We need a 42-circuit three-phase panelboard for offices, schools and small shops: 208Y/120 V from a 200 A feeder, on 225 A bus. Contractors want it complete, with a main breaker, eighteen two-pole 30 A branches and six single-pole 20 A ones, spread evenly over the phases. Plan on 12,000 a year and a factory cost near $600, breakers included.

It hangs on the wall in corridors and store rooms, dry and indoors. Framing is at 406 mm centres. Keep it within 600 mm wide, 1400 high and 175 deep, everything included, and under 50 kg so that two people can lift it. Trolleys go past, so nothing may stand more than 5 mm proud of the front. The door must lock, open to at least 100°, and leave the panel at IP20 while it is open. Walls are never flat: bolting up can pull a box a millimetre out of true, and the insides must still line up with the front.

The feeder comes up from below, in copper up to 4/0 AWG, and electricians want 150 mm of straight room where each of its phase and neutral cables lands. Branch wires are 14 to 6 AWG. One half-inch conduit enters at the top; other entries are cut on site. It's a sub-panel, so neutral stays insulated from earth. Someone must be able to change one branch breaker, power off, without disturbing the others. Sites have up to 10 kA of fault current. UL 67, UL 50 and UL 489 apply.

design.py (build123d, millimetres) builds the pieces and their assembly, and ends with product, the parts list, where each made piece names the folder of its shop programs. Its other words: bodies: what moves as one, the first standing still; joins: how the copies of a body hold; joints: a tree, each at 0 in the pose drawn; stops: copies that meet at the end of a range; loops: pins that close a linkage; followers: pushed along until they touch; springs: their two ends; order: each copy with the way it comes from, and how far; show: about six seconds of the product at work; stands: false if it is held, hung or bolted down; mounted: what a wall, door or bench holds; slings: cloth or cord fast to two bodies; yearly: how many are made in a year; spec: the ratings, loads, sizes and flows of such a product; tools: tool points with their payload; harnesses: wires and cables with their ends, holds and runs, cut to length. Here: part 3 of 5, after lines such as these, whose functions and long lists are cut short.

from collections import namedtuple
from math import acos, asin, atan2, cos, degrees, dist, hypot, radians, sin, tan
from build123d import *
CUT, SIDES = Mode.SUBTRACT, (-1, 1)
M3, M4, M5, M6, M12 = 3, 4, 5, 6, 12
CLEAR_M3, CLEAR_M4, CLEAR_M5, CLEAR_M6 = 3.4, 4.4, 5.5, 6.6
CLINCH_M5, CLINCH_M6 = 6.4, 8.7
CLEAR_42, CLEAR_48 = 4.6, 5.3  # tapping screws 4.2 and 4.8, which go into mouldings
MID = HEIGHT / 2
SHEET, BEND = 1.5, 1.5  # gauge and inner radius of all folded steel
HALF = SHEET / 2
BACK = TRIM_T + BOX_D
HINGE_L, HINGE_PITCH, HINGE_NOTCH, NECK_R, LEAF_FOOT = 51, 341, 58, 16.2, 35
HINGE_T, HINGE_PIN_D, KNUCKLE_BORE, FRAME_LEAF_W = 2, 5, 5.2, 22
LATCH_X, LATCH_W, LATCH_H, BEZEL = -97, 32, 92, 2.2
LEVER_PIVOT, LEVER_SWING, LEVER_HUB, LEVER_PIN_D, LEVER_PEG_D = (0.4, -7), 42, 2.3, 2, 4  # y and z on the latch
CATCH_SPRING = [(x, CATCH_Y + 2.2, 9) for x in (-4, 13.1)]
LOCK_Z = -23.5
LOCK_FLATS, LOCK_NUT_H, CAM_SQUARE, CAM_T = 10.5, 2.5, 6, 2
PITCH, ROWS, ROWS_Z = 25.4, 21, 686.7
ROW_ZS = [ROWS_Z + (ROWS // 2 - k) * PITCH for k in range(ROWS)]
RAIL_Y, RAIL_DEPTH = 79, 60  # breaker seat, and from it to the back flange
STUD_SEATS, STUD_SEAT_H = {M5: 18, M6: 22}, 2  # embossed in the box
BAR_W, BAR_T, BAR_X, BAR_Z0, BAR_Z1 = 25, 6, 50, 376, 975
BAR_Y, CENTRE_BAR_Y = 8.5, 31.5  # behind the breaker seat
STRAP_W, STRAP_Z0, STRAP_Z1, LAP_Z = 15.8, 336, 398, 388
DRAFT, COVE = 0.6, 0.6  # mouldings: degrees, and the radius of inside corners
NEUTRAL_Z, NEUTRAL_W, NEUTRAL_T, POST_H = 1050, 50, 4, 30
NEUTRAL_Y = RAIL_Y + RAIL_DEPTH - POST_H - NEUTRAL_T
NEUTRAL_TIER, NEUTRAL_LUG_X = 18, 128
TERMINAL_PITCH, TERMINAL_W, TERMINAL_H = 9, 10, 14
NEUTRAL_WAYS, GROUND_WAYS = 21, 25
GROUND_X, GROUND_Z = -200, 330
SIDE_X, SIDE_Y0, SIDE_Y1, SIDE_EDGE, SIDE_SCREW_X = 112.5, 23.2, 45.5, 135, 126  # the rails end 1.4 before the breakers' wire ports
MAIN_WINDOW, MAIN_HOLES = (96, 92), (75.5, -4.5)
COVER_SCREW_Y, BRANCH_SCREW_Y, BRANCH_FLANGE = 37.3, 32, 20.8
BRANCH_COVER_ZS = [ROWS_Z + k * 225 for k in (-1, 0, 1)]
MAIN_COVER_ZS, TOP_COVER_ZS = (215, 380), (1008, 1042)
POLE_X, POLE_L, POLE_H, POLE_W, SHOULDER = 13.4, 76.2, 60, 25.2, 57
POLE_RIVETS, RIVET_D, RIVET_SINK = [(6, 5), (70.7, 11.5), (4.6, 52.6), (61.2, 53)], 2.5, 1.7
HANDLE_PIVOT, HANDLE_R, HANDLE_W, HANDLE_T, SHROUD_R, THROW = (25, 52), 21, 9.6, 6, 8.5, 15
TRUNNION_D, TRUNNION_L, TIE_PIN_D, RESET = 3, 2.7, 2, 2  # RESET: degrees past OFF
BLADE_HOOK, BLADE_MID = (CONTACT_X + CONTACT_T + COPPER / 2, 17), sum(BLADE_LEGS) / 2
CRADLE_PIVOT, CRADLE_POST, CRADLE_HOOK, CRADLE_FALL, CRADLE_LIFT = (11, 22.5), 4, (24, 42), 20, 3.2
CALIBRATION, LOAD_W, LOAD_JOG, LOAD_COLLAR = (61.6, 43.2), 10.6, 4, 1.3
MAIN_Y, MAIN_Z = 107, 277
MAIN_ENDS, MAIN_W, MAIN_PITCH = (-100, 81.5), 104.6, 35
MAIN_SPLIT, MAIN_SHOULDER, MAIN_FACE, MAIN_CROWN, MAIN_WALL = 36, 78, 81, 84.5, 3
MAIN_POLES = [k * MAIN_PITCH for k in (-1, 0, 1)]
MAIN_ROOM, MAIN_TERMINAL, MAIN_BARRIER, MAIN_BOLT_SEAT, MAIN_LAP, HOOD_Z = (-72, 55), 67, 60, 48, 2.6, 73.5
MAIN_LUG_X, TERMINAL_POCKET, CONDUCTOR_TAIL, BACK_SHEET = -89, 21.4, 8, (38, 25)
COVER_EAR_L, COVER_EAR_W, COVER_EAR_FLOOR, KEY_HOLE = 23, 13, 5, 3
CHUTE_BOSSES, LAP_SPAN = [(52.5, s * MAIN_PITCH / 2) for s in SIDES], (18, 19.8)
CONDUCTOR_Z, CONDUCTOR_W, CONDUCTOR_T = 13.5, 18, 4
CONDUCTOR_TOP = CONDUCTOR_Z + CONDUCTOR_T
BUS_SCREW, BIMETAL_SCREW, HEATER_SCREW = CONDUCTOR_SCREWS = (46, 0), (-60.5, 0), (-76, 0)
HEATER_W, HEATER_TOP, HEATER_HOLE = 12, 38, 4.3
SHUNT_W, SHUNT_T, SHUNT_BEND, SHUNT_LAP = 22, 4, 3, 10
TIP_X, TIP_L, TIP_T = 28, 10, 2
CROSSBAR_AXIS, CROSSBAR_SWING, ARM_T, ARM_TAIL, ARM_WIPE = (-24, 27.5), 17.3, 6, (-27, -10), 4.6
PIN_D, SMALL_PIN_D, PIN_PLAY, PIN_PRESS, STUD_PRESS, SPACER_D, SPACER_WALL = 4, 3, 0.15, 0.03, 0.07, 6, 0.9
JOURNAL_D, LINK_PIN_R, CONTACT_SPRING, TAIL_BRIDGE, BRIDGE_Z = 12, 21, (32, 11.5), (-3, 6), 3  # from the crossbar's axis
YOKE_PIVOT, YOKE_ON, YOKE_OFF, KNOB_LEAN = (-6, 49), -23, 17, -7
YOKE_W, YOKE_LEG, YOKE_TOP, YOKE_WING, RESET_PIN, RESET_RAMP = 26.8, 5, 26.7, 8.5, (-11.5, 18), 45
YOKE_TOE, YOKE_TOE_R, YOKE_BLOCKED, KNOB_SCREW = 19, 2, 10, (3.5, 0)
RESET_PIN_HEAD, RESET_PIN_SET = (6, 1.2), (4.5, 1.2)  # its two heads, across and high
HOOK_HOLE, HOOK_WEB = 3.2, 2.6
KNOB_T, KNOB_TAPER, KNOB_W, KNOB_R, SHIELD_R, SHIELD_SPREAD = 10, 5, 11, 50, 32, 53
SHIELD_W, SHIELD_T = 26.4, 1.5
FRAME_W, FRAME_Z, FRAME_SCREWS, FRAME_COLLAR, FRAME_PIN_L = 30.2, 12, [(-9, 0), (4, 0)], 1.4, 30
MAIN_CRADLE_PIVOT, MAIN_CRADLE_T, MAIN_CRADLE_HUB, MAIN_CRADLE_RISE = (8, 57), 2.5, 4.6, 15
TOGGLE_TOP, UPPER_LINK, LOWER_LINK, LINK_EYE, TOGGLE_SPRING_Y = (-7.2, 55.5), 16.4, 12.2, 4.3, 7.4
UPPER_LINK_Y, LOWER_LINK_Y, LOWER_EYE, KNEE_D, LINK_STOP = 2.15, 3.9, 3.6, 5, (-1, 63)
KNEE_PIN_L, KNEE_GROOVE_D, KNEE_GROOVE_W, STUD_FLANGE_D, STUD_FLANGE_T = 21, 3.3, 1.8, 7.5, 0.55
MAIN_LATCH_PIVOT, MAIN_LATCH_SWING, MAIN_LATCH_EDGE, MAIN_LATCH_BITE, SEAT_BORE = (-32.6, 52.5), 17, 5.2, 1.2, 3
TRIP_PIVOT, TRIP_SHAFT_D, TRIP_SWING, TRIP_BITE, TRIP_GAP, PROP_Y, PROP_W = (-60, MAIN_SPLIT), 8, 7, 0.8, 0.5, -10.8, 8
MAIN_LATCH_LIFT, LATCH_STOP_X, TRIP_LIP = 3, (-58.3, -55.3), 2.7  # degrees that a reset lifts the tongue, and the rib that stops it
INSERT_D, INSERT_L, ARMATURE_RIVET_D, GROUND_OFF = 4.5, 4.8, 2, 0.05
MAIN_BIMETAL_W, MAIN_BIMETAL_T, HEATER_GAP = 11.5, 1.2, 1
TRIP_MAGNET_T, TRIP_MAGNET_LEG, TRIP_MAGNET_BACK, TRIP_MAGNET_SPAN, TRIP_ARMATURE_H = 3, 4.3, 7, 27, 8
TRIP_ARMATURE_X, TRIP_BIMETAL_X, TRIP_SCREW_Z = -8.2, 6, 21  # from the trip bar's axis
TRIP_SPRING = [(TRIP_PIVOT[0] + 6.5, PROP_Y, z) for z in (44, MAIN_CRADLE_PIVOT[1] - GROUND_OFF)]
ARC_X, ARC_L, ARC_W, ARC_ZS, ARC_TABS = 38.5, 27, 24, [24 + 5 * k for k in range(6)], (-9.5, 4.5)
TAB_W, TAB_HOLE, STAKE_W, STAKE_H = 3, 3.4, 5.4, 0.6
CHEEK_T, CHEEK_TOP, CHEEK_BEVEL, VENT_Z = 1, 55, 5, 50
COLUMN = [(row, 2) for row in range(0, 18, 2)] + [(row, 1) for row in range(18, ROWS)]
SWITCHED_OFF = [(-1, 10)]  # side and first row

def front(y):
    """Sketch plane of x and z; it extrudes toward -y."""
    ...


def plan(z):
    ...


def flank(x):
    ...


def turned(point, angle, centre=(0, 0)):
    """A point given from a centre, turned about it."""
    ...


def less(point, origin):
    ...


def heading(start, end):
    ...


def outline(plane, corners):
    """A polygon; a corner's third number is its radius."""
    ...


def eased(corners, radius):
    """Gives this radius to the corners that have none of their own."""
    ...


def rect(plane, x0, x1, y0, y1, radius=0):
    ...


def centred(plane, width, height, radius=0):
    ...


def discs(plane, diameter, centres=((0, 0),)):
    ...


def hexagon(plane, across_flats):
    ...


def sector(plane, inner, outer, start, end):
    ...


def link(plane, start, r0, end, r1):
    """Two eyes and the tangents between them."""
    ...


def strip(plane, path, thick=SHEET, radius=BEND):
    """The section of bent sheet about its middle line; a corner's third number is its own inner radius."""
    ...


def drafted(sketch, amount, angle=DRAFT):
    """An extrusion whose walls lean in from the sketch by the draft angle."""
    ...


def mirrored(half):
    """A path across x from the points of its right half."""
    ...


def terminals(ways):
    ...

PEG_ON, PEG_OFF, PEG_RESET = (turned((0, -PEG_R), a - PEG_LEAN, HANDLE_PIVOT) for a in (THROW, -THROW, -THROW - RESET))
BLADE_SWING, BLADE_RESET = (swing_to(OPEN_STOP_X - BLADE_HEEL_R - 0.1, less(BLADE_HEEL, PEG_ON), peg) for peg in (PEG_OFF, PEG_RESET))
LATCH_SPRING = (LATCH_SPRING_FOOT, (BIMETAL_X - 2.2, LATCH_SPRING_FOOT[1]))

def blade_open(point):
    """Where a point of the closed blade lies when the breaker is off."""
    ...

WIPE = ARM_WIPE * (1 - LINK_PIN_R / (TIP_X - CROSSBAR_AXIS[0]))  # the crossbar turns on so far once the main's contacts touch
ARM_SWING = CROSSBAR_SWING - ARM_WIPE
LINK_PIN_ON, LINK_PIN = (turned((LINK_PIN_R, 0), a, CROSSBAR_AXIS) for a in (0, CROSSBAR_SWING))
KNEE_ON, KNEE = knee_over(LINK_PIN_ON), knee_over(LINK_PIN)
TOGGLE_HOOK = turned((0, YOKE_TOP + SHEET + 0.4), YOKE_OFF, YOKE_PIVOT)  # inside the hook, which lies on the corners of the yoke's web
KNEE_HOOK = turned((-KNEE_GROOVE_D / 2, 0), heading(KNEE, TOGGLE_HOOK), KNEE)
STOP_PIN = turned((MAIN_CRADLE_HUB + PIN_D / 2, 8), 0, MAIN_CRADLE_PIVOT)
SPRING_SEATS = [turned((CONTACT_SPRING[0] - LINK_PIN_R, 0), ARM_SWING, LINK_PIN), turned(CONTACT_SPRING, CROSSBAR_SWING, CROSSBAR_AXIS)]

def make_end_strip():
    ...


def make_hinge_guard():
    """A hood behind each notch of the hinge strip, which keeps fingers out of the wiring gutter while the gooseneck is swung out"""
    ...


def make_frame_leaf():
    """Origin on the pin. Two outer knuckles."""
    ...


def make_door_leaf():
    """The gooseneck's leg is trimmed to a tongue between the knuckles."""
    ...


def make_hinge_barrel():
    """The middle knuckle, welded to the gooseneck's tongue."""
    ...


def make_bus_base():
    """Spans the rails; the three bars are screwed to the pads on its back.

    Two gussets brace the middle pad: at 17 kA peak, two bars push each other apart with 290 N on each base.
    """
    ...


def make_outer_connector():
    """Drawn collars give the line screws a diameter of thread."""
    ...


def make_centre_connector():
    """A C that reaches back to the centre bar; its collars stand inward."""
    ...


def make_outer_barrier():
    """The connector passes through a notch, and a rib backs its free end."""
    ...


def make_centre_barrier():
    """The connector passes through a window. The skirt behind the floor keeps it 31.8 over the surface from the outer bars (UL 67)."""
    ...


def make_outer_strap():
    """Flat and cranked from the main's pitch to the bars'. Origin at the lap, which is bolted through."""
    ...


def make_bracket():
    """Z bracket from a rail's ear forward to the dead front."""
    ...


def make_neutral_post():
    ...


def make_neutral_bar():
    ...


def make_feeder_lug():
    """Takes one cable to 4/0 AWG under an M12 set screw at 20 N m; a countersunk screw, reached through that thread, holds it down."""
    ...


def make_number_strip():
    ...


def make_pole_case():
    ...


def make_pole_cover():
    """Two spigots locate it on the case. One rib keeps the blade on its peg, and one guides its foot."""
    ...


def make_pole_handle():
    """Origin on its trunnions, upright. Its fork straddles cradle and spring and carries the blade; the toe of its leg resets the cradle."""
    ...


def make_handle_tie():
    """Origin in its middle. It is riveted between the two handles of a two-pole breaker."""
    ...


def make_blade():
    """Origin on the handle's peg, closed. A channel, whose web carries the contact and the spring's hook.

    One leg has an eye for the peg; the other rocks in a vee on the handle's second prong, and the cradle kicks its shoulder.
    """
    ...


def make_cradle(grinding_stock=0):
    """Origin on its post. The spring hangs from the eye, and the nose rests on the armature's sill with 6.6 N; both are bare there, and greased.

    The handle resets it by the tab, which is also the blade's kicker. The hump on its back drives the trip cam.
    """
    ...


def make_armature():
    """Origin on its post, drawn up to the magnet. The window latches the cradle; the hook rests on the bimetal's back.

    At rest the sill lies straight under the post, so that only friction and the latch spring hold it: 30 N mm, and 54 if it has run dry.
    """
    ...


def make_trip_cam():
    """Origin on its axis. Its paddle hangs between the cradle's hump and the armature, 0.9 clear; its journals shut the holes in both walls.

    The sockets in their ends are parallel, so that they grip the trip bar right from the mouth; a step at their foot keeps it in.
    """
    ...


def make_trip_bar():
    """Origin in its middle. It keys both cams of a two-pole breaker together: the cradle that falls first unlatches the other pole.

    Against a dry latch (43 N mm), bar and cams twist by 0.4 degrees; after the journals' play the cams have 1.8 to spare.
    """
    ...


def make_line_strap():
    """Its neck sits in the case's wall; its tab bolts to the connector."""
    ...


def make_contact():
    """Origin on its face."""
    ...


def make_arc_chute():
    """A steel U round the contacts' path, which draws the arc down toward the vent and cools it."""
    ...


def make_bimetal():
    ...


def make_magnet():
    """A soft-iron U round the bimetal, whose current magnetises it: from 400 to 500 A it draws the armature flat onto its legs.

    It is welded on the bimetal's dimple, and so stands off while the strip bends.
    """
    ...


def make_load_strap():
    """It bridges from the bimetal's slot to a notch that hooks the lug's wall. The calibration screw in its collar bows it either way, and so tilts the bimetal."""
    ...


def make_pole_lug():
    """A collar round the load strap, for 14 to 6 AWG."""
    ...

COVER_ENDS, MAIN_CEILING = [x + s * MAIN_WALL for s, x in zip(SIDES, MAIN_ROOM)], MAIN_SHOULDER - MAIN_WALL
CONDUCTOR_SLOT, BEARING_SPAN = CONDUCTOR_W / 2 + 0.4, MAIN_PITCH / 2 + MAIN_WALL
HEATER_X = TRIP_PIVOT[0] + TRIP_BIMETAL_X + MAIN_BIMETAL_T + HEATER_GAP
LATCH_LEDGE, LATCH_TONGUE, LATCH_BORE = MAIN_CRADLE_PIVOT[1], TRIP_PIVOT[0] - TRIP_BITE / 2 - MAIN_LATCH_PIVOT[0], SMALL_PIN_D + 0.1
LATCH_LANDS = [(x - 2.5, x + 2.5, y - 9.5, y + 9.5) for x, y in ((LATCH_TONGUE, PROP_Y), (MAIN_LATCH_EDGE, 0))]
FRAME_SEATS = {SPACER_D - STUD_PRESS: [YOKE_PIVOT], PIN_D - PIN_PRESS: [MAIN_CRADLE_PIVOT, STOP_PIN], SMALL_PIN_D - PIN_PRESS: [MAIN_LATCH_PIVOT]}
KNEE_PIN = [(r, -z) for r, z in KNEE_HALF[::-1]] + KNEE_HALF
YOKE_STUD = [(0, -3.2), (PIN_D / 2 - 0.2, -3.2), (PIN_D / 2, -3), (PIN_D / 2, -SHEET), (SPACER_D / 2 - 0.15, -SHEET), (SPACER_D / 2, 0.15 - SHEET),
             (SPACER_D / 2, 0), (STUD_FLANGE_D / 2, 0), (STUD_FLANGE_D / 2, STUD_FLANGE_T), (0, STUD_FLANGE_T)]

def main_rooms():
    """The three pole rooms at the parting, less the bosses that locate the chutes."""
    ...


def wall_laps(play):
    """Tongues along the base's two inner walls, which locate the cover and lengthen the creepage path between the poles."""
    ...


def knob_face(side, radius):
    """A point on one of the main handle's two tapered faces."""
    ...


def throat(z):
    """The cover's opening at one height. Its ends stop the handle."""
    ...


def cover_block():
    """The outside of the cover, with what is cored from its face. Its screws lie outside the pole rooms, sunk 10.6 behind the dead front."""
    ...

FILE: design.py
def cover_moulding():
    h, (journal_x, journal_z), seat = MAIN_WINDOW[1], CROSSBAR_AXIS, JOURNAL_D / 2
    back_x, back_z = turned((0, LATCH_LEDGE - GROUND_OFF + SHEET - MAIN_LATCH_PIVOT[1]), -MAIN_LATCH_LIFT, MAIN_LATCH_PIVOT)
    latch_stop = back_z + (back_x - LATCH_STOP_X[0]) * tan(radians(MAIN_LATCH_LIFT))
    with BuildPart() as cover:
        add(cover_block())
        add(drafted(main_rooms(), MAIN_CEILING - MAIN_SPLIT), mode=CUT)
        for y, width, top in ((-32, 24, MAIN_FACE), (0, 28, MAIN_CROWN), (32, 24, MAIN_FACE)):
            add(drafted(rect(plan(MAIN_CEILING), 4.5 - h / 2, h / 2 - 4.5, y - width / 2, y + width / 2, 1), top - MAIN_WALL - MAIN_CEILING, 2), mode=CUT)
        with BuildPart():  # hood over the handle's shield
            add(drafted(rect(plan(MAIN_CROWN - MAIN_WALL), -22, 22, -9.5, 9.5, 1), HOOD_Z + MAIN_WALL - MAIN_CROWN))
            extrude(discs(front(0), 2 * SHIELD_R + 0.8, [YOKE_PIVOT]), 10, both=True, mode=CUT)
            loft([throat(HOOD_Z), throat(MAIN_CROWN)], mode=CUT)
        add(drafted(rect(plan(MAIN_CEILING), 43, 46, 2 - MAIN_W / 2, MAIN_W / 2 - 2), CHEEK_TOP + 0.2 - MAIN_CEILING))  # holds the chutes down
        add(drafted(rect(plan(latch_stop), *LATCH_STOP_X, -MAIN_PITCH / 2, PROP_Y + 2, 1), MAIN_CEILING - latch_stop, -DRAFT))  # stops the latch's tongue 1.4 over its ledge
        for y in MAIN_POLES:
            add(drafted(rect(plan(MAIN_SPLIT), COVER_ENDS[0] + 0.4, MAIN_ROOM[0] - 0.1, y - 9, y + 9), CONDUCTOR_TOP + 0.2 - MAIN_SPLIT))  # shuts the lug end
            add(drafted(centred(Plane((HEATER_SCREW[0], y, CONDUCTOR_TOP)), 9, 8.6), 3.8), mode=CUT)
            add(drafted(rect(plan(MAIN_SPLIT), 53, 60, y - CONDUCTOR_SLOT, y + CONDUCTOR_SLOT), VENT_Z - MAIN_SPLIT), mode=CUT)
        for s in SIDES:  # hold the crossbar's journals down
            extrude(rect(plan(MAIN_SPLIT), journal_x - seat, journal_x + seat, *(s * (MAIN_PITCH + k * MAIN_WALL) / 2 for k in SIDES)), journal_z + seat + 0.15 - MAIN_SPLIT)
        extrude(discs(front(0), TRIP_SHAFT_D + 0.3, [TRIP_PIVOT]), BEARING_SPAN, both=True, mode=CUT)
        for x, y in CHUTE_BOSSES:  # hold the baffles down
            extrude(rect(plan(MAIN_CEILING), x - 4.9, x + 4.9, y - 7, y + 7, 1), -MAIN_WALL)
        add(wall_laps(0.1), mode=CUT)
    return cover.part


def make_main_cover():
    """A key reaches the trip screws over the lugs, so that the closed breaker is calibrated under current."""
    with BuildPart() as cover:
        add(cover_moulding())
        extrude(discs(flank(COVER_ENDS[0]), KEY_HOLE, [(y, TRIP_PIVOT[1] + TRIP_SCREW_Z) for y in MAIN_POLES]), 2 * MAIN_WALL, mode=CUT)
    return cover.part


def insert_pocket():
    """The main handle's hole for its insert."""
    with BuildPart() as pocket:
        extrude(discs(plan(YOKE_TOP + SHEET + INSERT_L + 1.2), INSERT_D, [KNOB_SCREW]), -KNOB_R)
    return pocket.part


def make_main_handle():
    """Origin on the yoke's pivot, upright. It is screwed on the yoke's top, and its shield shuts the throat.

    The shield covers the live yoke and the springs' hooks: from live steel to the open throat it is 10 through air round its sides, and 7 round its ends.
    """
    top, grip = YOKE_TOP + SHEET, YOKE_WING + 0.2
    with BuildPart() as knob:
        add(drafted(outline(front(0), mirrored([(3, 31.2), (grip + 2.8, 29.2), (grip + 2, YOKE_TOP), (grip, YOKE_TOP), (grip, top)])), 6))
        add(drafted(sector(front(0), SHIELD_R - SHIELD_T, SHIELD_R, *(90 + KNOB_LEAN + s * SHIELD_SPREAD for s in SIDES)), SHIELD_W / 2))
        add(drafted(outline(front(0), [knob_face(-1, top + 0.3), knob_face(1, top + 1), *((*knob_face(s, KNOB_R), 1.5) for s in (1, -1))]), KNOB_W / 2))
        mirror(about=Plane.XZ)
        add(insert_pocket(), mode=CUT)
    return knob.part


def make_main_yoke():
    """Origin on its pivot, upright. The toggle springs hook over the webs between the holes in its top; its ears carry the reset pin."""
    top, y, leg, (pin_x, pin_z) = YOKE_TOP + SHEET, YOKE_W / 2 - HALF, YOKE_LEG, RESET_PIN
    side = [(leg, -leg, 4.5), (leg, 7, 6), (leg - 1, 12, 6), (YOKE_WING, top - 5.5, 2), (YOKE_WING, top), (-YOKE_WING, top), (-YOKE_WING, pin_z + 4.7, 2),
            (pin_x - 4.7, pin_z + 4.7, 4), (pin_x - 4.7, pin_z - 3, 4), (-leg - 1, 7, 3), (-YOKE_TOE, 0, YOKE_TOE_R), (-YOKE_TOE, -leg, YOKE_TOE_R)]
    with BuildPart() as yoke:
        extrude(strip(flank(0), mirrored([(y, top - HALF), (y, -10)])), 20, both=True)
        extrude(outline(front(0), side), YOKE_W, both=True, mode=Mode.INTERSECT)
        extrude(discs(front(0), PIN_D + PIN_PLAY), YOKE_W, both=True, mode=CUT)
        for s, shank in zip(SIDES, (SMALL_PIN_D, PIN_D)):
            extrude(discs(front(0), shank + 0.1, [RESET_PIN]), s * YOKE_W, mode=CUT)
        extrude(discs(plan(YOKE_TOP), HOOK_HOLE, [(k * (HOOK_HOLE + HOOK_WEB) / 2, s * TOGGLE_SPRING_Y) for k in SIDES for s in SIDES]), SHEET, mode=CUT)
        extrude(discs(plan(YOKE_TOP), CLEAR_M3, [KNOB_SCREW]), SHEET, mode=CUT)
    return yoke.part


def reset_pin_profile(tail):
    """Radii and heights from under its head, with this much of the tail outside the yoke."""
    (across, high), shoulder, tip = RESET_PIN_HEAD, YOKE_W - SHEET, YOKE_W + tail
    return [(0, -high), (across / 2 - 0.3, -high), (across / 2, 0.3 - high), (across / 2, 0), (PIN_D / 2, 0), (PIN_D / 2, shoulder),
            (SMALL_PIN_D / 2, shoulder), (SMALL_PIN_D / 2, tip), (0, tip)]


def make_reset_pin():
    """A shoulder rivet through both legs of the yoke. Its tail is riveted over against the shoulder, so that the legs are not pinched."""
    across, high = RESET_PIN_SET
    with BuildPart() as pin:
        revolve(outline(front(0), reset_pin_profile(0)), Axis.Z)
        extrude(discs(plan(YOKE_W), across), high)
    return pin.part


def make_yoke_stud():
    """It is pressed into the frame up to its flange, which the cover's wall then backs; the yoke turns on its shank."""
    with BuildPart() as stud:
        revolve(outline(front(0), YOKE_STUD), Axis.Z)
    return stud.part


def make_main_frame():
    """Non-magnetic, since it and its pins make a ring round the middle pole."""
    y, (latch_x, latch_z), (stop_x, stop_z) = FRAME_W / 2 - HALF, MAIN_LATCH_PIVOT, STOP_PIN
    side = [(-15, FRAME_Z), (10, FRAME_Z), (10, 46, 4), (stop_x + 4.5, 58, 4), (stop_x + 4.5, stop_z + 4.5, 4), (stop_x - 5, stop_z + 4.5, 4),
            (-12, latch_z + 4.5, 6), (latch_x - 4.5, latch_z + 4.5, 4), (latch_x - 4.5, latch_z - 4.5, 4), (-15, 38, 4)]
    with BuildPart() as frame:
        extrude(strip(flank(0), mirrored([(y, FRAME_Z + HALF), (y, MAIN_CEILING)])), 40, both=True)
        extrude(outline(front(0), side), FRAME_W, both=True, mode=Mode.INTERSECT)
        for diameter, centres in FRAME_SEATS.items():
            extrude(discs(front(0), diameter, centres), FRAME_W, both=True, mode=CUT)
        extrude(discs(plan(FRAME_Z), M4 + SHEET, FRAME_SCREWS), SHEET + FRAME_COLLAR)
        extrude(discs(plan(FRAME_Z), M4, FRAME_SCREWS), SHEET + FRAME_COLLAR, mode=CUT)
    return frame.part


def make_main_cradle(grinding_stock=0):
    """Origin on its pin. It carries the toggle's top and the links' stop, and the reset pin bears on its ramp.

    Once it has risen, the arc under its tail keeps the latch back until it is reset.
    """
    hub, top, stop = MAIN_CRADLE_HUB, less(TOGGLE_TOP, MAIN_CRADLE_PIVOT), less(LINK_STOP, MAIN_CRADLE_PIVOT)
    tail = MAIN_LATCH_PIVOT[0] + MAIN_LATCH_EDGE - MAIN_LATCH_BITE - MAIN_CRADLE_PIVOT[0]
    pin = less(turned(RESET_PIN, YOKE_OFF, YOKE_PIVOT), MAIN_CRADLE_PIVOT)
    heel, shoulder = (turned((hub, z), MAIN_CRADLE_RISE) for z in (-6.4, 11.5))
    notch, horn = (turned((-PIN_D / 2, z), RESET_RAMP, pin) for z in (-7.5, 4))
    body = [(*heel, 4.5), (*shoulder, 3), (stop[0] - 5, stop[1] + 5, 4), (stop[0] - 5, top[1] + 5.5, 2), (*notch, 1.5), (*horn, 1),
            (horn[0], grinding_stock, 0.8), (tail, grinding_stock), (tail, tail * tan(radians(10)), 30),
            (*turned((tail, -3), 20), 1.5), (-11, -hub, 8)]
    with BuildPart() as cradle:
        extrude(outline(front(0), body), MAIN_CRADLE_T / 2, both=True)
        extrude(discs(front(0), PIN_D + PIN_PLAY), MAIN_CRADLE_T, both=True, mode=CUT)
        extrude(discs(front(0), SMALL_PIN_D + PIN_PLAY, [top]), MAIN_CRADLE_T, both=True, mode=CUT)
        extrude(discs(front(0), PIN_D - PIN_PRESS, [stop]), MAIN_CRADLE_T, both=True, mode=CUT)
    return cradle.part


def make_cradle_spacer():
    """Two of them centre the cradle, and stop the crossbar at OFF."""
    return make_tube(SPACER_D, SPACER_D - 2 * SPACER_WALL, (FRAME_W - MAIN_CRADLE_T) / 2 - SHEET - 0.15)


def make_upper_link():
    """Origin on the toggle's top. Its horn meets the cradle's stop pin at ON, so that a rising cradle kicks the knee back."""
    eye, end, reach = LINK_EYE, UPPER_LINK + LINK_EYE, dist(TOGGLE_TOP, LINK_STOP)
    aside = asin((eye + PIN_D / 2) / reach)
    way, tip = heading(TOGGLE_TOP, LINK_STOP) - heading(TOGGLE_TOP, KNEE_ON) - degrees(aside), reach * cos(aside) + 2.7
    horn = [(*turned((tip, z), way), 1.5) for z in (0, eye)]
    with BuildPart() as plate:
        extrude(outline(front(0), [(-eye / tan(radians(way / 2)), -eye, 4), (end, -eye, 4), (end, eye, 4), (eye, eye, 3), *horn]), HALF, both=True)
        extrude(discs(front(0), SMALL_PIN_D - PIN_PRESS), HALF, both=True, mode=CUT)
        extrude(discs(front(0), KNEE_D - STUD_PRESS, [(UPPER_LINK, 0)]), HALF, both=True, mode=CUT)
    return plate.part


def make_lower_link():
    """Origin on the crossbar's pin."""
    with BuildPart() as plate:
        extrude(link(front(0), (0, 0), LOWER_EYE, (LOWER_LINK, 0), LOWER_EYE), HALF, both=True)
        extrude(discs(front(0), PIN_D + PIN_PLAY, [(0, 0), (LOWER_LINK, 0)]), HALF, both=True, mode=CUT)
    return plate.part


def make_knee_pin():
    """Origin in its middle, on which the upper links are pressed, so that the springs' pull passes no running fit here.

    The lower links turn beside its shoulders, and its grooves keep the toggle springs' hooks.
    """
    groove = make_tube(2 * PIN_D, KNEE_GROOVE_D, KNEE_GROOVE_W)
    with BuildPart() as pin:
        revolve(outline(front(0), KNEE_PIN), Axis.Z)
        with Locations(*[(0, 0, s * TOGGLE_SPRING_Y - KNEE_GROOVE_W / 2) for s in SIDES]):
            add(groove, mode=CUT)
    return pin.part


def main_latch_stamping():
    """Origin on its pin. Its tongue passes beside the bimetal and rests on the trip bar; a drawn collar seats the trip spring.

    The cradle lifts it 4 before the pin and 4.5 above, and so throws it up to a friction of 0.59; the faces are bare, hard and greased.
    """
    y, z, edge = YOKE_W / 2 - HALF, LATCH_LEDGE - GROUND_OFF - MAIN_LATCH_PIVOT[1], MAIN_LATCH_EDGE
    seat, (outer, inner) = (TRIP_SPRING[1][0] - MAIN_LATCH_PIVOT[0], PROP_Y), (PROP_Y + s * PROP_W / 2 for s in SIDES)
    tongue = [(0, 5), (-edge - 2, 5, 2), (-17, inner, 3), (LATCH_TONGUE, inner, 0.5), (LATCH_TONGUE, outer, 0.5), (-15, outer, 3), (-edge - 3, -9, 2), (0, -9)]
    with BuildPart() as latch:
        extrude(strip(flank(0), mirrored([(y, z + HALF), (y, -4)])), edge, both=True)
        fillet(latch.edges().filter_by(Axis.Y).group_by(Axis.Z)[0], 3)
        extrude(outline(plan(z), tongue), SHEET)
        extrude(discs(front(0), LATCH_BORE), YOKE_W, both=True, mode=CUT)
        extrude(discs(plan(z), SEAT_BORE + SHEET, [seat]), -LOAD_COLLAR)
        extrude(discs(plan(z), SEAT_BORE, [seat]), SHEET, both=True, mode=CUT)
    return latch.part


def make_main_latch():
    """Both lands are ground."""
    with BuildPart() as latch:
        add(main_latch_stamping())
        for land in LATCH_LANDS:
            extrude(rect(plan(LATCH_LEDGE - MAIN_LATCH_PIVOT[1]), *land), -GROUND_OFF, mode=CUT)
    return latch.part


def make_contact_arm():
    """Origin on the crossbar's pin, closed. The spring stands in its dip; when it is open, its tail rests under the crossbar's rear bridge."""
    tip, face, (tail, sole) = TIP_X - LINK_PIN_ON[0] + TIP_L / 2, CONDUCTOR_TOP + 2 * TIP_T - LINK_PIN_ON[1], ARM_TAIL
    back = turned((TAIL_BRIDGE[0] - LINK_PIN_R, BRIDGE_Z), ARM_WIPE)[1]
    body = [(tail, sole, 1.5), (17, sole), (tip - TIP_L - 2, face), (tip + 3, face), (tip + 3, 1), (tip - 7, 5), (23, 5), (18, 0),
            (6, 0), (3, 4.7), (-4, 4.7), (-10, back), (tail, back, 1.5)]
    with BuildPart() as arm:
        extrude(outline(front(0), eased(body, 3)), ARM_T / 2, both=True)
        extrude(discs(front(0), PIN_D + 0.1), ARM_T, both=True, mode=CUT)
    return arm.part


def crossbar_moulding():
    """Origin on its axis, closed. A crank of insulation: journals in the inner walls, and over each arm a bridge for its tail and one with a spring pocket.

    The front posts stop it at OFF. The rear ones stand under the yoke's toes until the contacts have parted.
    """
    (x, roof), wall, back, slot = CONTACT_SPRING, LAP_SPAN[1] + 0.4, -JOURNAL_D / 2 - 0.3, ARM_T / 2 + 0.2
    stop_x, stop_z = turned(less(MAIN_CRADLE_PIVOT, CROSSBAR_AXIS), -CROSSBAR_SWING)
    toe_x, toe_z = turned(less(turned((YOKE_TOE_R - YOKE_TOE, YOKE_TOE_R - YOKE_LEG), YOKE_BLOCKED, YOKE_PIVOT), CROSSBAR_AXIS), -WIPE)
    middle, inner, outer = (9, 13.2), (wall, MAIN_PITCH - slot), (MAIN_PITCH + slot, MAIN_PITCH + 11)
    boss = [(LINK_PIN_R + dx, y) for dx, y in mirrored([(3.8, LOWER_LINK_Y + HALF + 0.2), (3.8, middle[0])])]  # keeps the lower link on its pins
    guide = [(back, slot), (8, slot), (8, middle[0]), *boss, (stop_x + 2.5, middle[0]), (stop_x + 2.5, middle[1]), (back, middle[1])]
    with BuildPart() as bar:
        for cheek in (outline(plan(0), eased(guide, 1)), *(rect(plan(0), back, x + 8, *span, 1) for span in (inner, outer))):
            for height in (5, back):
                add(drafted(cheek, height))
        for span in ((-middle[1] + 0.2, middle[1] - 0.2), (inner[0] + 0.2, outer[1] - 0.2)):
            for bridge in (TAIL_BRIDGE, (x - 5, x + 5.5)):
                add(drafted(rect(plan(BRIDGE_Z), *bridge, *span, 1), 6))
        for start, end, top in ((stop_x - 5, stop_x + 2, stop_z - SPACER_D / 2), (toe_x - 5.5, toe_x + 1.5, toe_z - YOKE_TOE_R)):
            add(drafted(rect(plan(5), start, end, middle[0] + 0.1, middle[1] - 0.1, 1), top - 5))
        extrude(discs(front(middle[0] + 0.5), JOURNAL_D), middle[0] - wall - 1)
        mirror(about=Plane.XZ)
        pockets = [(x, y) for y in MAIN_POLES]
        add(drafted(discs(plan(9), 9.7, pockets), roof + 2.5 - 9))
        add(drafted(discs(plan(BRIDGE_Z), 6.4, pockets), roof - BRIDGE_Z), mode=CUT)
    return bar.part


def make_crossbar():
    with BuildPart() as bar:
        add(crossbar_moulding())
        extrude(discs(front(0), PIN_D + 0.1, [(LINK_PIN_R, 0)]), MAIN_W / 2, both=True, mode=CUT)
    return bar.part


def make_shunt():
    """Copper braid with pressed ends, brazed behind the heater and under the arm's tail, where the arm moves least."""
    (tail, sole), x, top = ARM_TAIL, HEATER_X + CONDUCTOR_T + SHUNT_T / 2, HEATER_TOP + SHUNT_BEND + SHUNT_T / 2
    heel, end = (turned((tail + along, sole - SHUNT_T / 2), ARM_SWING, LINK_PIN) for along in (-2 * SHUNT_T, SHUNT_LAP))
    with BuildPart() as shunt:
        extrude(strip(front(0), [(x, HEATER_TOP - SHUNT_LAP), (x, top), (heel[0], top), heel, end], SHUNT_T, SHUNT_BEND), SHUNT_W / 2, both=True)
    return shunt.part


def make_bus_conductor():
    """From the fixed contact to the strap."""
    with BuildPart() as conductor:
        extrude(rect(plan(0), TIP_X - 6, MAIN_TERMINAL + CONDUCTOR_TAIL, -CONDUCTOR_W / 2, CONDUCTOR_W / 2, 2), CONDUCTOR_T)
        extrude(discs(plan(0), CLEAR_42, [BUS_SCREW]), CONDUCTOR_T, mode=CUT)
        extrude(discs(plan(0), 6.4, [(MAIN_TERMINAL, 0)]), CONDUCTOR_T, mode=CUT)  # strap's M6
    return conductor.part


def make_lug_conductor():
    """From the lug through the magnet, under the bimetal's foot and up behind it to the shunt.

    It is the heater: 180 micro-ohm of nickel silver give 13 W at 135% of the rating, and hold the bimetal 55 K over the lug.
    """
    x, z, side, neck = HEATER_X + CONDUCTOR_T / 2, CONDUCTOR_T / 2, CONDUCTOR_W / 2, 2 * CONDUCTOR_T + 2
    with BuildPart() as conductor:
        extrude(strip(front(0), [(MAIN_LUG_X - CONDUCTOR_TAIL, z), (x, z), (x, HEATER_TOP - CONDUCTOR_Z)], CONDUCTOR_T, CONDUCTOR_T), side, both=True)
        extrude(outline(flank(0), mirrored([(side, 0), (side, neck, 2), (HEATER_W / 2, neck + 3, 2), (HEATER_W / 2, HEATER_TOP - CONDUCTOR_Z, 2)])),
                MAIN_ENDS[0], mode=Mode.INTERSECT)
        fillet(conductor.edges().filter_by(Axis.Z).group_by(Axis.X)[0], 2)
        extrude(discs(plan(0), HEATER_HOLE, [BIMETAL_SCREW, HEATER_SCREW]), CONDUCTOR_T, mode=CUT)
        extrude(discs(plan(0), CLEAR_M5, [(MAIN_LUG_X, 0)]), CONDUCTOR_T, mode=CUT)
    return conductor.part


def make_main_contact():
    with BuildPart() as tip:
        extrude(centred(plan(0), TIP_L, ARM_T + 1, 1), TIP_T)
    return tip.part


def make_main_bimetal():
    """Origin on the screw in its foot. Only the foot is brazed, on the heater's hottest stretch; bend and upright stand off, so that 39 are free.

    It leans away by 1.15 at the rating and 2.1 at 135% (87 K). The screw's gap takes 0.5 of that, the latch 0.8, and the strip's own flexing 0.3 to 0.55.
    """
    z, top = MAIN_BIMETAL_T / 2, TRIP_PIVOT[1] + TRIP_SCREW_Z + 3 - CONDUCTOR_TOP
    x = HEATER_X - HEATER_GAP - z - BIMETAL_SCREW[0]
    with BuildPart() as bimetal:
        extrude(strip(front(0), [(-4.2, z), (x, z), (x, top)], MAIN_BIMETAL_T, CONDUCTOR_T - MAIN_BIMETAL_T), MAIN_BIMETAL_W / 2, both=True)
        Hole(CLEAR_42 / 2)
    return bimetal.part


def make_main_magnet():
    """Origin under the conductor, whose current magnetises it. Two of these soft-iron plates stand side by side, and the armature lands on their legs."""
    outer, relief = TRIP_MAGNET_SPAN / 2, 1.6
    inner = outer - TRIP_MAGNET_LEG
    landing = round(turned((TRIP_ARMATURE_X - TRIP_MAGNET_T, -SHEET - TRIP_ARMATURE_H), TRIP_SWING, TRIP_PIVOT)[1] - CONDUCTOR_Z, 1)
    with BuildPart() as magnet:
        extrude(outline(flank(0), mirrored([(outer, -TRIP_MAGNET_BACK, 4), (outer, landing, 0.5), (inner, landing, 0.5), (inner, 0)])), TRIP_MAGNET_T / 2, both=True)
        extrude(discs(flank(0), 2 * relief, [(s * (inner - relief), 0) for s in SIDES]), TRIP_MAGNET_T, both=True, mode=CUT)
    return magnet.part


def make_main_armature():
    with BuildPart() as armature:
        extrude(centred(plan(0), 2 * TRIP_MAGNET_T, TRIP_MAGNET_SPAN), -TRIP_ARMATURE_H)
        Hole(ARMATURE_RIVET_D / 2 + 0.05)
    return armature.part


def trip_bar_moulding():
    """Origin on its axis. Each pole has a paddle for its calibration screw and a shelf for its armature; a post beside the middle one props the latch."""
    ledge, paddle = LATCH_LEDGE - TRIP_PIVOT[1], TRIP_SCREW_Z + INSERT_D
    seat_x, seat_y, seat_z = Vector(TRIP_SPRING[0]) - Vector(TRIP_PIVOT[0], 0, TRIP_PIVOT[1])
    with BuildPart() as bar:
        extrude(discs(front(0), TRIP_SHAFT_D), MAIN_W / 2 - MAIN_WALL - 0.3, both=True)
        chamfer(bar.edges().filter_by(GeomType.CIRCLE), 1.2)
        for y, wide, high in ((PROP_Y, PROP_W, ledge), *((y, 2 * INSERT_D, paddle) for y in MAIN_POLES)):
            add(drafted(rect(plan(high), -INSERT_L, TRIP_BITE / 2, y - wide / 2, y + wide / 2, 0.5), -high, -DRAFT))
        for y in MAIN_POLES:
            extrude(rect(plan(0), TRIP_ARMATURE_X - TRIP_MAGNET_T, 0, y - 9, y + 9, 1), SHEET, both=True)
            extrude(discs(plan(0), ARMATURE_RIVET_D + 0.1, [(TRIP_ARMATURE_X, y)]), SHEET, both=True, mode=CUT)
        add(drafted(rect(plan(ledge), -4, -TRIP_BITE / 2, PROP_Y - 3.5, PROP_Y + 3.5, 0.5), TRIP_LIP))  # rests against the latch's tongue, even when that is lifted
        extrude(rect(plan(0), 0, seat_x + 3.2, seat_y - 3.2, seat_y + 3.2, 2), SHEET, both=True)
        add(drafted(discs(plan(0), 6, [(seat_x, seat_y)]), seat_z))
        extrude(discs(plan(seat_z), 4.4, [(seat_x, seat_y)]), 2)
    return bar.part


def make_main_trip_bar():
    with BuildPart() as bar:
        add(trip_bar_moulding())
        extrude(discs(flank(0), INSERT_D, [(y, TRIP_SCREW_Z) for y in MAIN_POLES]), TRIP_SHAFT_D, both=True, mode=CUT)
    return bar.part


def arc_tabs(wide, start, end):
    """The four tabs of an arc plate, between these distances from its edges."""
    with BuildSketch() as tabs, Locations(*[(s * tab, s * (ARC_W + start + end) / 2) for tab in ARC_TABS for s in SIDES]):
        Rectangle(wide, end - start)
    return tabs.sketch


def arc_plate_stamping(tab_length):
    x, y = ARC_L / 2, ARC_W / 2
    notch = [(-x, 5.5), (-3, 5.5, 2), (6, 1.5), (-3, -5.5, 2), (-x, -5.5)]
    with BuildPart() as plate:
        extrude(outline(plan(0), eased([(-x, -y), (x, -y), (x, y), (-x, y), *notch], 1)), HALF, both=True)
        extrude(arc_tabs(TAB_W, 0, tab_length), HALF, both=True)
    return plate.part


def make_arc_plate():
    """Origin in its middle. Every second one is turned over, so that the notches' tips make the arc zigzag.

    Its tabs pass through both cheeks and are staked, 1 over each side of their holes.
    """
    with BuildPart() as plate:
        add(arc_plate_stamping(CHEEK_T))
        extrude(arc_tabs(STAKE_W, CHEEK_T, CHEEK_T + STAKE_H), HALF, both=True)
    return plate.part

def make_arc_cheek():
    """Its top corners are cut off, so that the handle's shield passes it either way round."""
    x = ARC_L / 2 + 1
    with BuildPart() as cheek:
        extrude(outline(front(0), eased(mirrored([(x, MAIN_WALL), (x, CHEEK_TOP - CHEEK_BEVEL), (x - CHEEK_BEVEL, CHEEK_TOP)]), 1)), CHEEK_T / 2, both=True)
        extrude(discs(front(0), TAB_HOLE, [((-1) ** k * tab, z + HALF) for k, z in enumerate(ARC_ZS) for tab in ARC_TABS]), CHEEK_T, both=True, mode=CUT)
    return cheek.part


def make_arc_runner():
    """Origin on the conductor's screw. It leads the arc's foot from the fixed contact under the plates."""
    start, end = TIP_X + TIP_L / 2 + 0.3 - BUS_SCREW[0], ARC_X + ARC_L / 2 - BUS_SCREW[0]
    with BuildPart() as runner:
        extrude(outline(plan(0), eased([(start, -4), (-5, -8), (end, -8), (end, 8), (-5, 8), (start, 4)], 1)), SHEET)
        Hole(CLEAR_42 / 2)
    return runner.part


def make_vent_baffle():
    """Stands on the bus conductor behind the chute: it lets the gas out, and keeps the arc in."""
    with BuildPart() as baffle:
        extrude(rect(flank(0), -12.6, 12.6, 0, MAIN_CEILING - MAIN_WALL - CONDUCTOR_TOP - 0.2, 1), CHEEK_T)
        with BuildSketch(flank(0)), Locations((0, (VENT_Z - CONDUCTOR_TOP) / 2 + 2)), GridLocations(6.5, 6.5, 3, 4):
            Circle(1.6)
        extrude(amount=CHEEK_T, mode=CUT)
    return baffle.part


# ---- Springs: wire, outside diameter, active coils, free length

SPRINGS = {"catch": (0.45, 4, 12, 24), "pole": (0.8, 5.3, 15, 17.2), "latch": (0.3, 3.5, 4, 5.8),
           "toggle": (1.6, 8, 13, 34), "contact": (1.1, 6, 4, 13.1), "trip": (0.4, 5.6, 6, 21)}


def spring(kind, length):
    wire, outer = SPRINGS[kind][:2]
    return make_tube(outer, outer - 2 * wire, length)


def make_catch_spring():
    return spring("catch", dist(*CATCH_SPRING))


def make_pole_spring():
    return spring("pole", dist(CRADLE_HOOK, BLADE_HOOK))


def make_latch_spring():
    return spring("latch", dist(*LATCH_SPRING))


def make_toggle_spring():
    """Its length runs inside the hooks, which lie in one plane and are 5.8 long. 

    The coils begin 0.5 beyond the lower link's eye, and pass between upper link and yoke with 0.5 a side."""
    (wire, outer, coils, free), length = SPRINGS["toggle"], dist(KNEE_HOOK, TOGGLE_HOOK)
    hook = (free - (coils + 1) * wire) / 2
    with BuildPart() as room:
        add(spring("toggle", length))
        with BuildSketch(plan(0), plan(length - hook)), GridLocations(0, outer + wire, 1, 2):
            Rectangle(2 * outer, outer)
        extrude(amount=hook, mode=CUT)
    return room.part


def make_contact_spring():
    return spring("contact", dist(*SPRING_SEATS))


def make_trip_spring():
    return spring("trip", dist(*TRIP_SPRING))


# ---- Standard parts

PAN_HEADS = {2.9: (5.5, 2.4), 3.5: (6.6, 2.9), 4: (8, 3.1), 4.2: (8, 3.5), 4.8: (9.1, 4), 5: (9.5, 3.7)}
NUTS, TRIM_SCREW_L = {M5: (8, 4.7), M6: (10, 5.2), M12: (15, LOCK_NUT_H)}, 12
CLINCH_NUTS = {M5: (CLINCH_M5, 8.7, 2), M6: (CLINCH_M6, 11, 4)}
SEMS_WASHER, M5_WASHER, LAP_WASHER = (11, 4.6, 1.2, 1.25), (11, 5.3, 1.2, 1.25), (14, 6.4, 1.5, 1.55)  # DIN 6908 and DIN 6796, drawn pressed
CLINCH_STUDS, STUD_L = {"Ground stud": (M5, 7.8, 1.1), "Chassis stud": (M6, 9.4, 1.3)}, 25  # thread, and the head's diameter and height
COARSE_PITCH = {M3: 0.5, M4: 0.7, M5: 0.8, M6: 1, M12: 1.75}
SEMS_SCREWS = {"Line screw": 8, "Outer connector screw": 10, "Centre connector screw": 12, "Neutral screw": 25, "Riser screw": 40}


def make_rod(diameter, length):
    with BuildPart() as rod:
        extrude(discs(plan(0), diameter), length)
    return rod.part


def make_tube(outer, bore, length):
    with BuildPart() as tube:
        extrude(discs(plan(0), outer), length)
        Hole(bore / 2)
    return tube.part


def make_pan_screw(diameter, length):
    across, high = PAN_HEADS[diameter]
    with BuildPart() as screw:
        extrude(discs(plan(0), across), high)
        chamfer(screw.edges().sort_by(Axis.Z)[-1], 0.4 * high)
        extrude(discs(plan(0), diameter), -length)
        for size in ((0.9 * diameter, 0.2 * diameter), (0.2 * diameter, 0.9 * diameter)):
            extrude(centred(plan(high), *size), -high / 2, mode=CUT)
    return screw.part


def make_button_screw(diameter, length):
    with BuildPart() as screw:
        add(drafted(discs(plan(0), 1.9 * diameter), 0.55 * diameter, 40))
        extrude(discs(plan(0), diameter), -length)
        extrude(hexagon(plan(0.55 * diameter), 2 * diameter / 3), -diameter / 3, mode=CUT)
    return screw.part


def make_trim_screw():
    """Truss head with a slot and a cross."""
    with BuildPart() as screw:
        with BuildSketch(Plane.XZ):
            with BuildLine():
                Polyline((0, 3.8), (0, -TRIM_SCREW_L), (M6 / 2, -TRIM_SCREW_L), (M6 / 2, 0), (7.25, 0), (7.25, 0.7))
                TangentArc((0, 3.8), (7.25, 0.7), tangent=(1, 0))
            make_face()
        revolve(axis=Axis.Z)
        for size in ((1.4, 15), (6, 1.4)):
            extrude(centred(plan(1.8), *size), 2, mode=CUT)
    return screw.part


def make_cap_screw(diameter, length):
    head = 1.5 * diameter + 1
    with BuildPart() as screw:
        extrude(discs(plan(0), head), diameter)
        extrude(discs(plan(0), diameter), -length)
        extrude(hexagon(plan(diameter), 0.45 * head), -diameter / 2, mode=CUT)
    return screw.part


def make_countersunk_screw(diameter, head, length):
    with BuildPart() as screw:
        extrude(discs(plan(0), diameter), -length)
        add(drafted(discs(plan(0), head), (diameter - head) / 2, 45))
        extrude(hexagon(plan(0), 0.6 * diameter), -0.35 * diameter, mode=CUT)
    return screw.part


def make_hex_bolt(diameter, length):
    with BuildPart() as bolt:
        extrude(hexagon(plan(0), NUTS[diameter][0]), 2 * diameter / 3)
        extrude(discs(plan(0), diameter), -length)
    return bolt.part


def make_set_screw(diameter, length):
    with BuildPart() as screw:
        extrude(discs(plan(0), diameter), -length)
        extrude(hexagon(plan(0), diameter / 2), -0.4 * length, mode=CUT)
    return screw.part


def make_clinch_stud(diameter, head, high):
    """Origin under its head."""
    with BuildPart() as stud:
        extrude(discs(plan(0), head), -high)
        extrude(discs(plan(0), diameter + STUD_PRESS), SHEET)
        extrude(discs(plan(0), diameter), STUD_L)
    return stud.part


def make_nut(diameter):
    across_flats, high = NUTS[diameter]
    with BuildPart() as nut:
        extrude(hexagon(plan(0), across_flats), high)
        Hole(diameter / 2)
    return nut.part


def make_clinch_nut(diameter):
    shank, body, high = CLINCH_NUTS[diameter]
    with BuildPart() as nut:
        extrude(discs(plan(0), body), high)
        extrude(discs(plan(0), shank), -0.9)
        Hole(diameter / 2)
    return nut.part


def make_rivet(diameter, grip):
    with BuildPart() as rivet:
        extrude(discs(plan(0), diameter), -grip)
        add(drafted(discs(plan(0), 1.75 * diameter), 0.6 * diameter, 40))
        add(drafted(discs(plan(-grip), 1.75 * diameter), -0.6 * diameter, 40))
    return rivet.part


def make_conical_washer(outer, bore, thick, high):
    with BuildPart() as washer:
        revolve(outline(front(0), [(outer / 2, 0), (outer / 2, thick), (bore / 2, high), (bore / 2, high - thick)]), Axis.Z)
    return washer.part


def make_sems_screw(length):
    """M5 with a captive conical washer, which keeps a joint that carries current tight."""
    with BuildPart() as screw:
        add(make_conical_washer(*SEMS_WASHER))
        with Locations((0, 0, SEMS_WASHER[2])):
            add(make_pan_screw(M5, length))
    return screw.part


# Designation, shape, and each piece's diameter and length; a rivet's length is between its heads.
STANDARD = [
    ("TAPPING {}x{}", make_pan_screw, {"Latch screw": (2.9, 8), "Main cover screw": (3.5, 16), "Conductor screw": (4.2, 16),
                                       "Heater screw": (4.2, 13), "Post screw": (4.8, 13), "Plate screw": (4.8, 16)}),
    ("ISO7045 M{}x{}", make_pan_screw, {"Cam screw": (M4, 6), "Frame screw": (M4, 6), "Cover screw": (M4, 8), "Conduit screw": (M5, 6), "Dead front screw": (M5, 8),
                                        "Pan screw": (M5, 8), "Bracket screw": (M5, 8), "Bar screw": (M5, 10), "Base screw": (M5, 16)}),
    ("ISO7380 M{}x{}", make_button_screw, {"Handle screw": (M3, 6), "Calibration screw": (M3, 6)}),
    ("ISO4026 M{}x{}", make_set_screw, {"Trip screw": (M3, 12), "Terminal screw": (M6, 10), "Lug screw": (M6, 10),
                                        "Feeder screw": (M12, 16)}),
    ("ISO4762 M{}x{}", make_cap_screw, {"Main screw": (M4, 55)}),
    ("ISO4017 M{}x{}", make_hex_bolt, {"Lap bolt": (M6, 25), "Terminal bolt": (M6, 12)}),
    ("ISO4032 M{}", make_nut, {"Ground nut": (M5,), "Neutral nut": (M5,), "Feeder lug nut": (M5,), "Lap nut": (M6,),
                               "Levelling nut": (M6,), "Chassis nut": (M6,)}),
    ("CLINCH M{}", make_clinch_nut, {"Bracket nut": (M5,), "Trim nut": (M6,)}),
    ("ISO2338 {}x{}", make_rod, {"Lever pin": (LEVER_PIN_D, 25), "Toggle pin": (SMALL_PIN_D, 6), "Link stop pin": (PIN_D, 6), "Main latch pin": (SMALL_PIN_D, 30),
                                 "Crossbar pin": (PIN_D, 26)}),
    ("RIVET {}x{:g}", make_rivet, {"Hinge pin": (HINGE_PIN_D, HINGE_L), "Tie pin": (TIE_PIN_D, POLE_W + HANDLE_W),
                                   "Long rivet": (RIVET_D, 2 * (POLE_W - RIVET_SINK)), "Short rivet": (RIVET_D, POLE_W - 2 * RIVET_SINK),
                                   "Armature rivet": (ARMATURE_RIVET_D, 2 * SHEET + TRIP_ARMATURE_H)}),
]
LENGTH = {name: size[1] for _, _, sizes in STANDARD for name, size in sizes.items() if len(size) == 2}


# ---- Where things go

FORWARD, BACKWARD, UP, DOWN, LEFT, RIGHT = (0, -1, 0), (0, 1, 0), (0, 0, 1), (0, 0, -1), (-1, 0, 0), (1, 0, 0)


def aimed(origin, way):
    """A place whose z axis points that way."""
    return Location(Plane(origin, z_dir=way))


def stretched(start, end):
    return aimed(start, Vector(end) - Vector(start))


def leaning(point, angle, y=0):
    """A place in the main breaker's side view."""
    return Pos(point[0], y, point[1]) * Rot(0, -angle, 0)


def spot(place, point):
    return [round(v, 3) for v in (place * Pos(*point)).position]


def aim(place, way):
    return [round(b - a, 3) for a, b in zip(spot(place, (0, 0, 0)), spot(place, way))]


Breaker = namedtuple("Breaker", "number circuit side place on poles")
Pole = namedtuple("Pole", "number circuit side z place on")
BREAKERS, POLES = [], []
for side in SIDES:
    for first, count in COLUMN:
        rows = list(range(first, first + count))[::side]  # from the case at the bottom of the stack
        on = (side, first) not in SWITCHED_OFF
        middle = sum(ROW_ZS[row] for row in rows) / count
        seat = Location(Plane((side * POLE_X, RAIL_Y, middle), x_dir=(side, 0, 0), z_dir=(0, 0, -side))) * Pos(0, 0, (1 - count) * POLE_W / 2)
        poles = [Pole(len(POLES) + k + 1, 2 * row + 1 + (side > 0), side, ROW_ZS[row], seat * Pos(0, 0, k * POLE_W), on) for k, row in enumerate(rows)]
        POLES += poles
        BREAKERS.append(Breaker(len(BREAKERS) + 1, 2 * first + 1 + (side > 0), side, seat, on, poles))
DOUBLES, SINGLES = ([b for b in BREAKERS if len(b.poles) == n] for n in (2, 1))
BIMETALS = {p.number: f"{name}-{k}" for name, kind in (("Bimetal", DOUBLES), ("Narrow bimetal", SINGLES))
            for k, p in enumerate((p for b in kind for p in b.poles), 1)}
OUTER_ROWS, CENTRE_ROWS = ([k for k in range(ROWS) if (k % 3 == 1) == centre] for centre in (False, True))


def handle_place(pole):
    return pole.place * Pos(*HANDLE_PIVOT) * Rot(0, 0, THROW if pole.on else -THROW)


def blade_place(pole):
    return pole.place * (Pos(*PEG_ON) if pole.on else Pos(*PEG_OFF) * Rot(0, 0, BLADE_SWING))


def pole_hooks(pole):
    return CRADLE_HOOK, (*(BLADE_HOOK if pole.on else blade_open(BLADE_HOOK)), BLADE_MID)


def row_place(row, y):
    """Phase C takes phase A's connector and barrier, turned over."""
    return Pos(0, RAIL_Y + y, ROW_ZS[row]) * Rot(0, 180 * (row % 3 == 2), 0)


LATCH = Pos(LATCH_X, 0, MID)
LOCK = LATCH * Location(front(-BEZEL)) * Pos(0, LOCK_Z)
MAIN = Location(Plane((0, MAIN_Y, MAIN_Z), x_dir=UP, z_dir=FORWARD))
YOKE = MAIN * leaning(YOKE_PIVOT, YOKE_OFF)
ARMS = [MAIN * leaning(LINK_PIN, ARM_SWING, y) for y in MAIN_POLES]
FEEDER_LUGS = [*(MAIN * Pos(MAIN_LUG_X, y, CONDUCTOR_TOP) for y in MAIN_POLES), Location(Plane((NEUTRAL_LUG_X, NEUTRAL_Y, NEUTRAL_Z), x_dir=UP, z_dir=FORWARD))]
NEUTRAL_BARS = [Pos(0, NEUTRAL_Y, NEUTRAL_Z + NEUTRAL_TIER), Pos(0, NEUTRAL_Y - TERMINAL_H, NEUTRAL_Z - NEUTRAL_TIER)]
GROUND_BAR = Pos(GROUND_X, BACK - STUD_SEAT_H - SHEET, GROUND_Z) * Rot(0, 90, 0)
TERMINALS = [bar * aimed((x, -TERMINAL_H - 3, 0), FORWARD) for bar, ways in ((NEUTRAL_BARS[0], NEUTRAL_WAYS), (NEUTRAL_BARS[1], NEUTRAL_WAYS), (GROUND_BAR, GROUND_WAYS)) for x in terminals(ways)]
COVER_SCREWS = [(SIDE_X + 2 * SHEET, BRANCH_SCREW_Y, z) for z in BRANCH_COVER_ZS] + [(SIDE_X + SHEET, COVER_SCREW_Y, z) for z in MAIN_COVER_ZS + TOP_COVER_ZS]
BAR_FRONTS = [(-BAR_X, RAIL_Y + BAR_Y), (0, RAIL_Y + CENTRE_BAR_Y), (BAR_X, RAIL_Y + BAR_Y)]
STRAP_Y = RAIL_Y + BAR_Y + 1.5 * BAR_T
LAPS = [aimed((x, y - BAR_T * (x == 0), LAP_Z), FORWARD) for x, y in BAR_FRONTS]
LAP_BACKS = [lap * Pos(0, 0, -2 * BAR_T) * Rot(180, 0, 0) for lap in LAPS]
MAIN_TERMINALS = [MAIN * Pos(MAIN_TERMINAL, y, CONDUCTOR_TOP) for y in MAIN_POLES]
TRIP_BAR = MAIN * leaning(TRIP_PIVOT, 0)
TRIP_ARMATURES = [TRIP_BAR * Pos(TRIP_ARMATURE_X, y, -SHEET) for y in MAIN_POLES]


def across(point, y, way=1):
    """A pin's place in the main breaker."""
    return MAIN * aimed((point[0], y, point[1]), (0, way, 0))


def side_view(y):
    """The main breaker's side view as a place, at this y."""
    return MAIN * Location(front(y))


if __name__ == "__main__":
    end_strip, frame_leaf, door_leaf, number_strip = make_end_strip(), make_frame_leaf(), make_door_leaf(), make_number_strip()
    bus_base, bracket, outer_strap, neutral_post = make_bus_base(), make_bracket(), make_outer_strap(), make_neutral_post()
    outer_connector, centre_connector = make_outer_connector(), make_centre_connector()
    outer_barrier, centre_barrier = make_outer_barrier(), make_centre_barrier()
    hinge_barrel, hinge_guard, neutral_bar, feeder_lug = make_hinge_barrel(), make_hinge_guard(), make_neutral_bar(), make_feeder_lug()
    pole_case, pole_cover, pole_handle, handle_tie = make_pole_case(), make_pole_cover(), make_pole_handle(), make_handle_tie()
    blade, cradle, armature, trip_cam, trip_bar = make_blade(), make_cradle(), make_armature(), make_trip_cam(), make_trip_bar()
    line_strap, contact, arc_chute, bimetal, magnet = make_line_strap(), make_contact(), make_arc_chute(), make_bimetal(), make_magnet()
    load_strap, pole_lug, pole_spring, latch_spring = make_load_strap(), make_pole_lug(), make_pole_spring(), make_latch_spring()
    yoke_stud, upper_link, lower_link, toggle_spring = make_yoke_stud(), make_upper_link(), make_lower_link(), make_toggle_spring()
    contact_arm, contact_spring, shunt, main_contact = make_contact_arm(), make_contact_spring(), make_shunt(), make_main_contact()
    bus_conductor, lug_conductor, main_bimetal = make_bus_conductor(), make_lug_conductor(), make_main_bimetal()
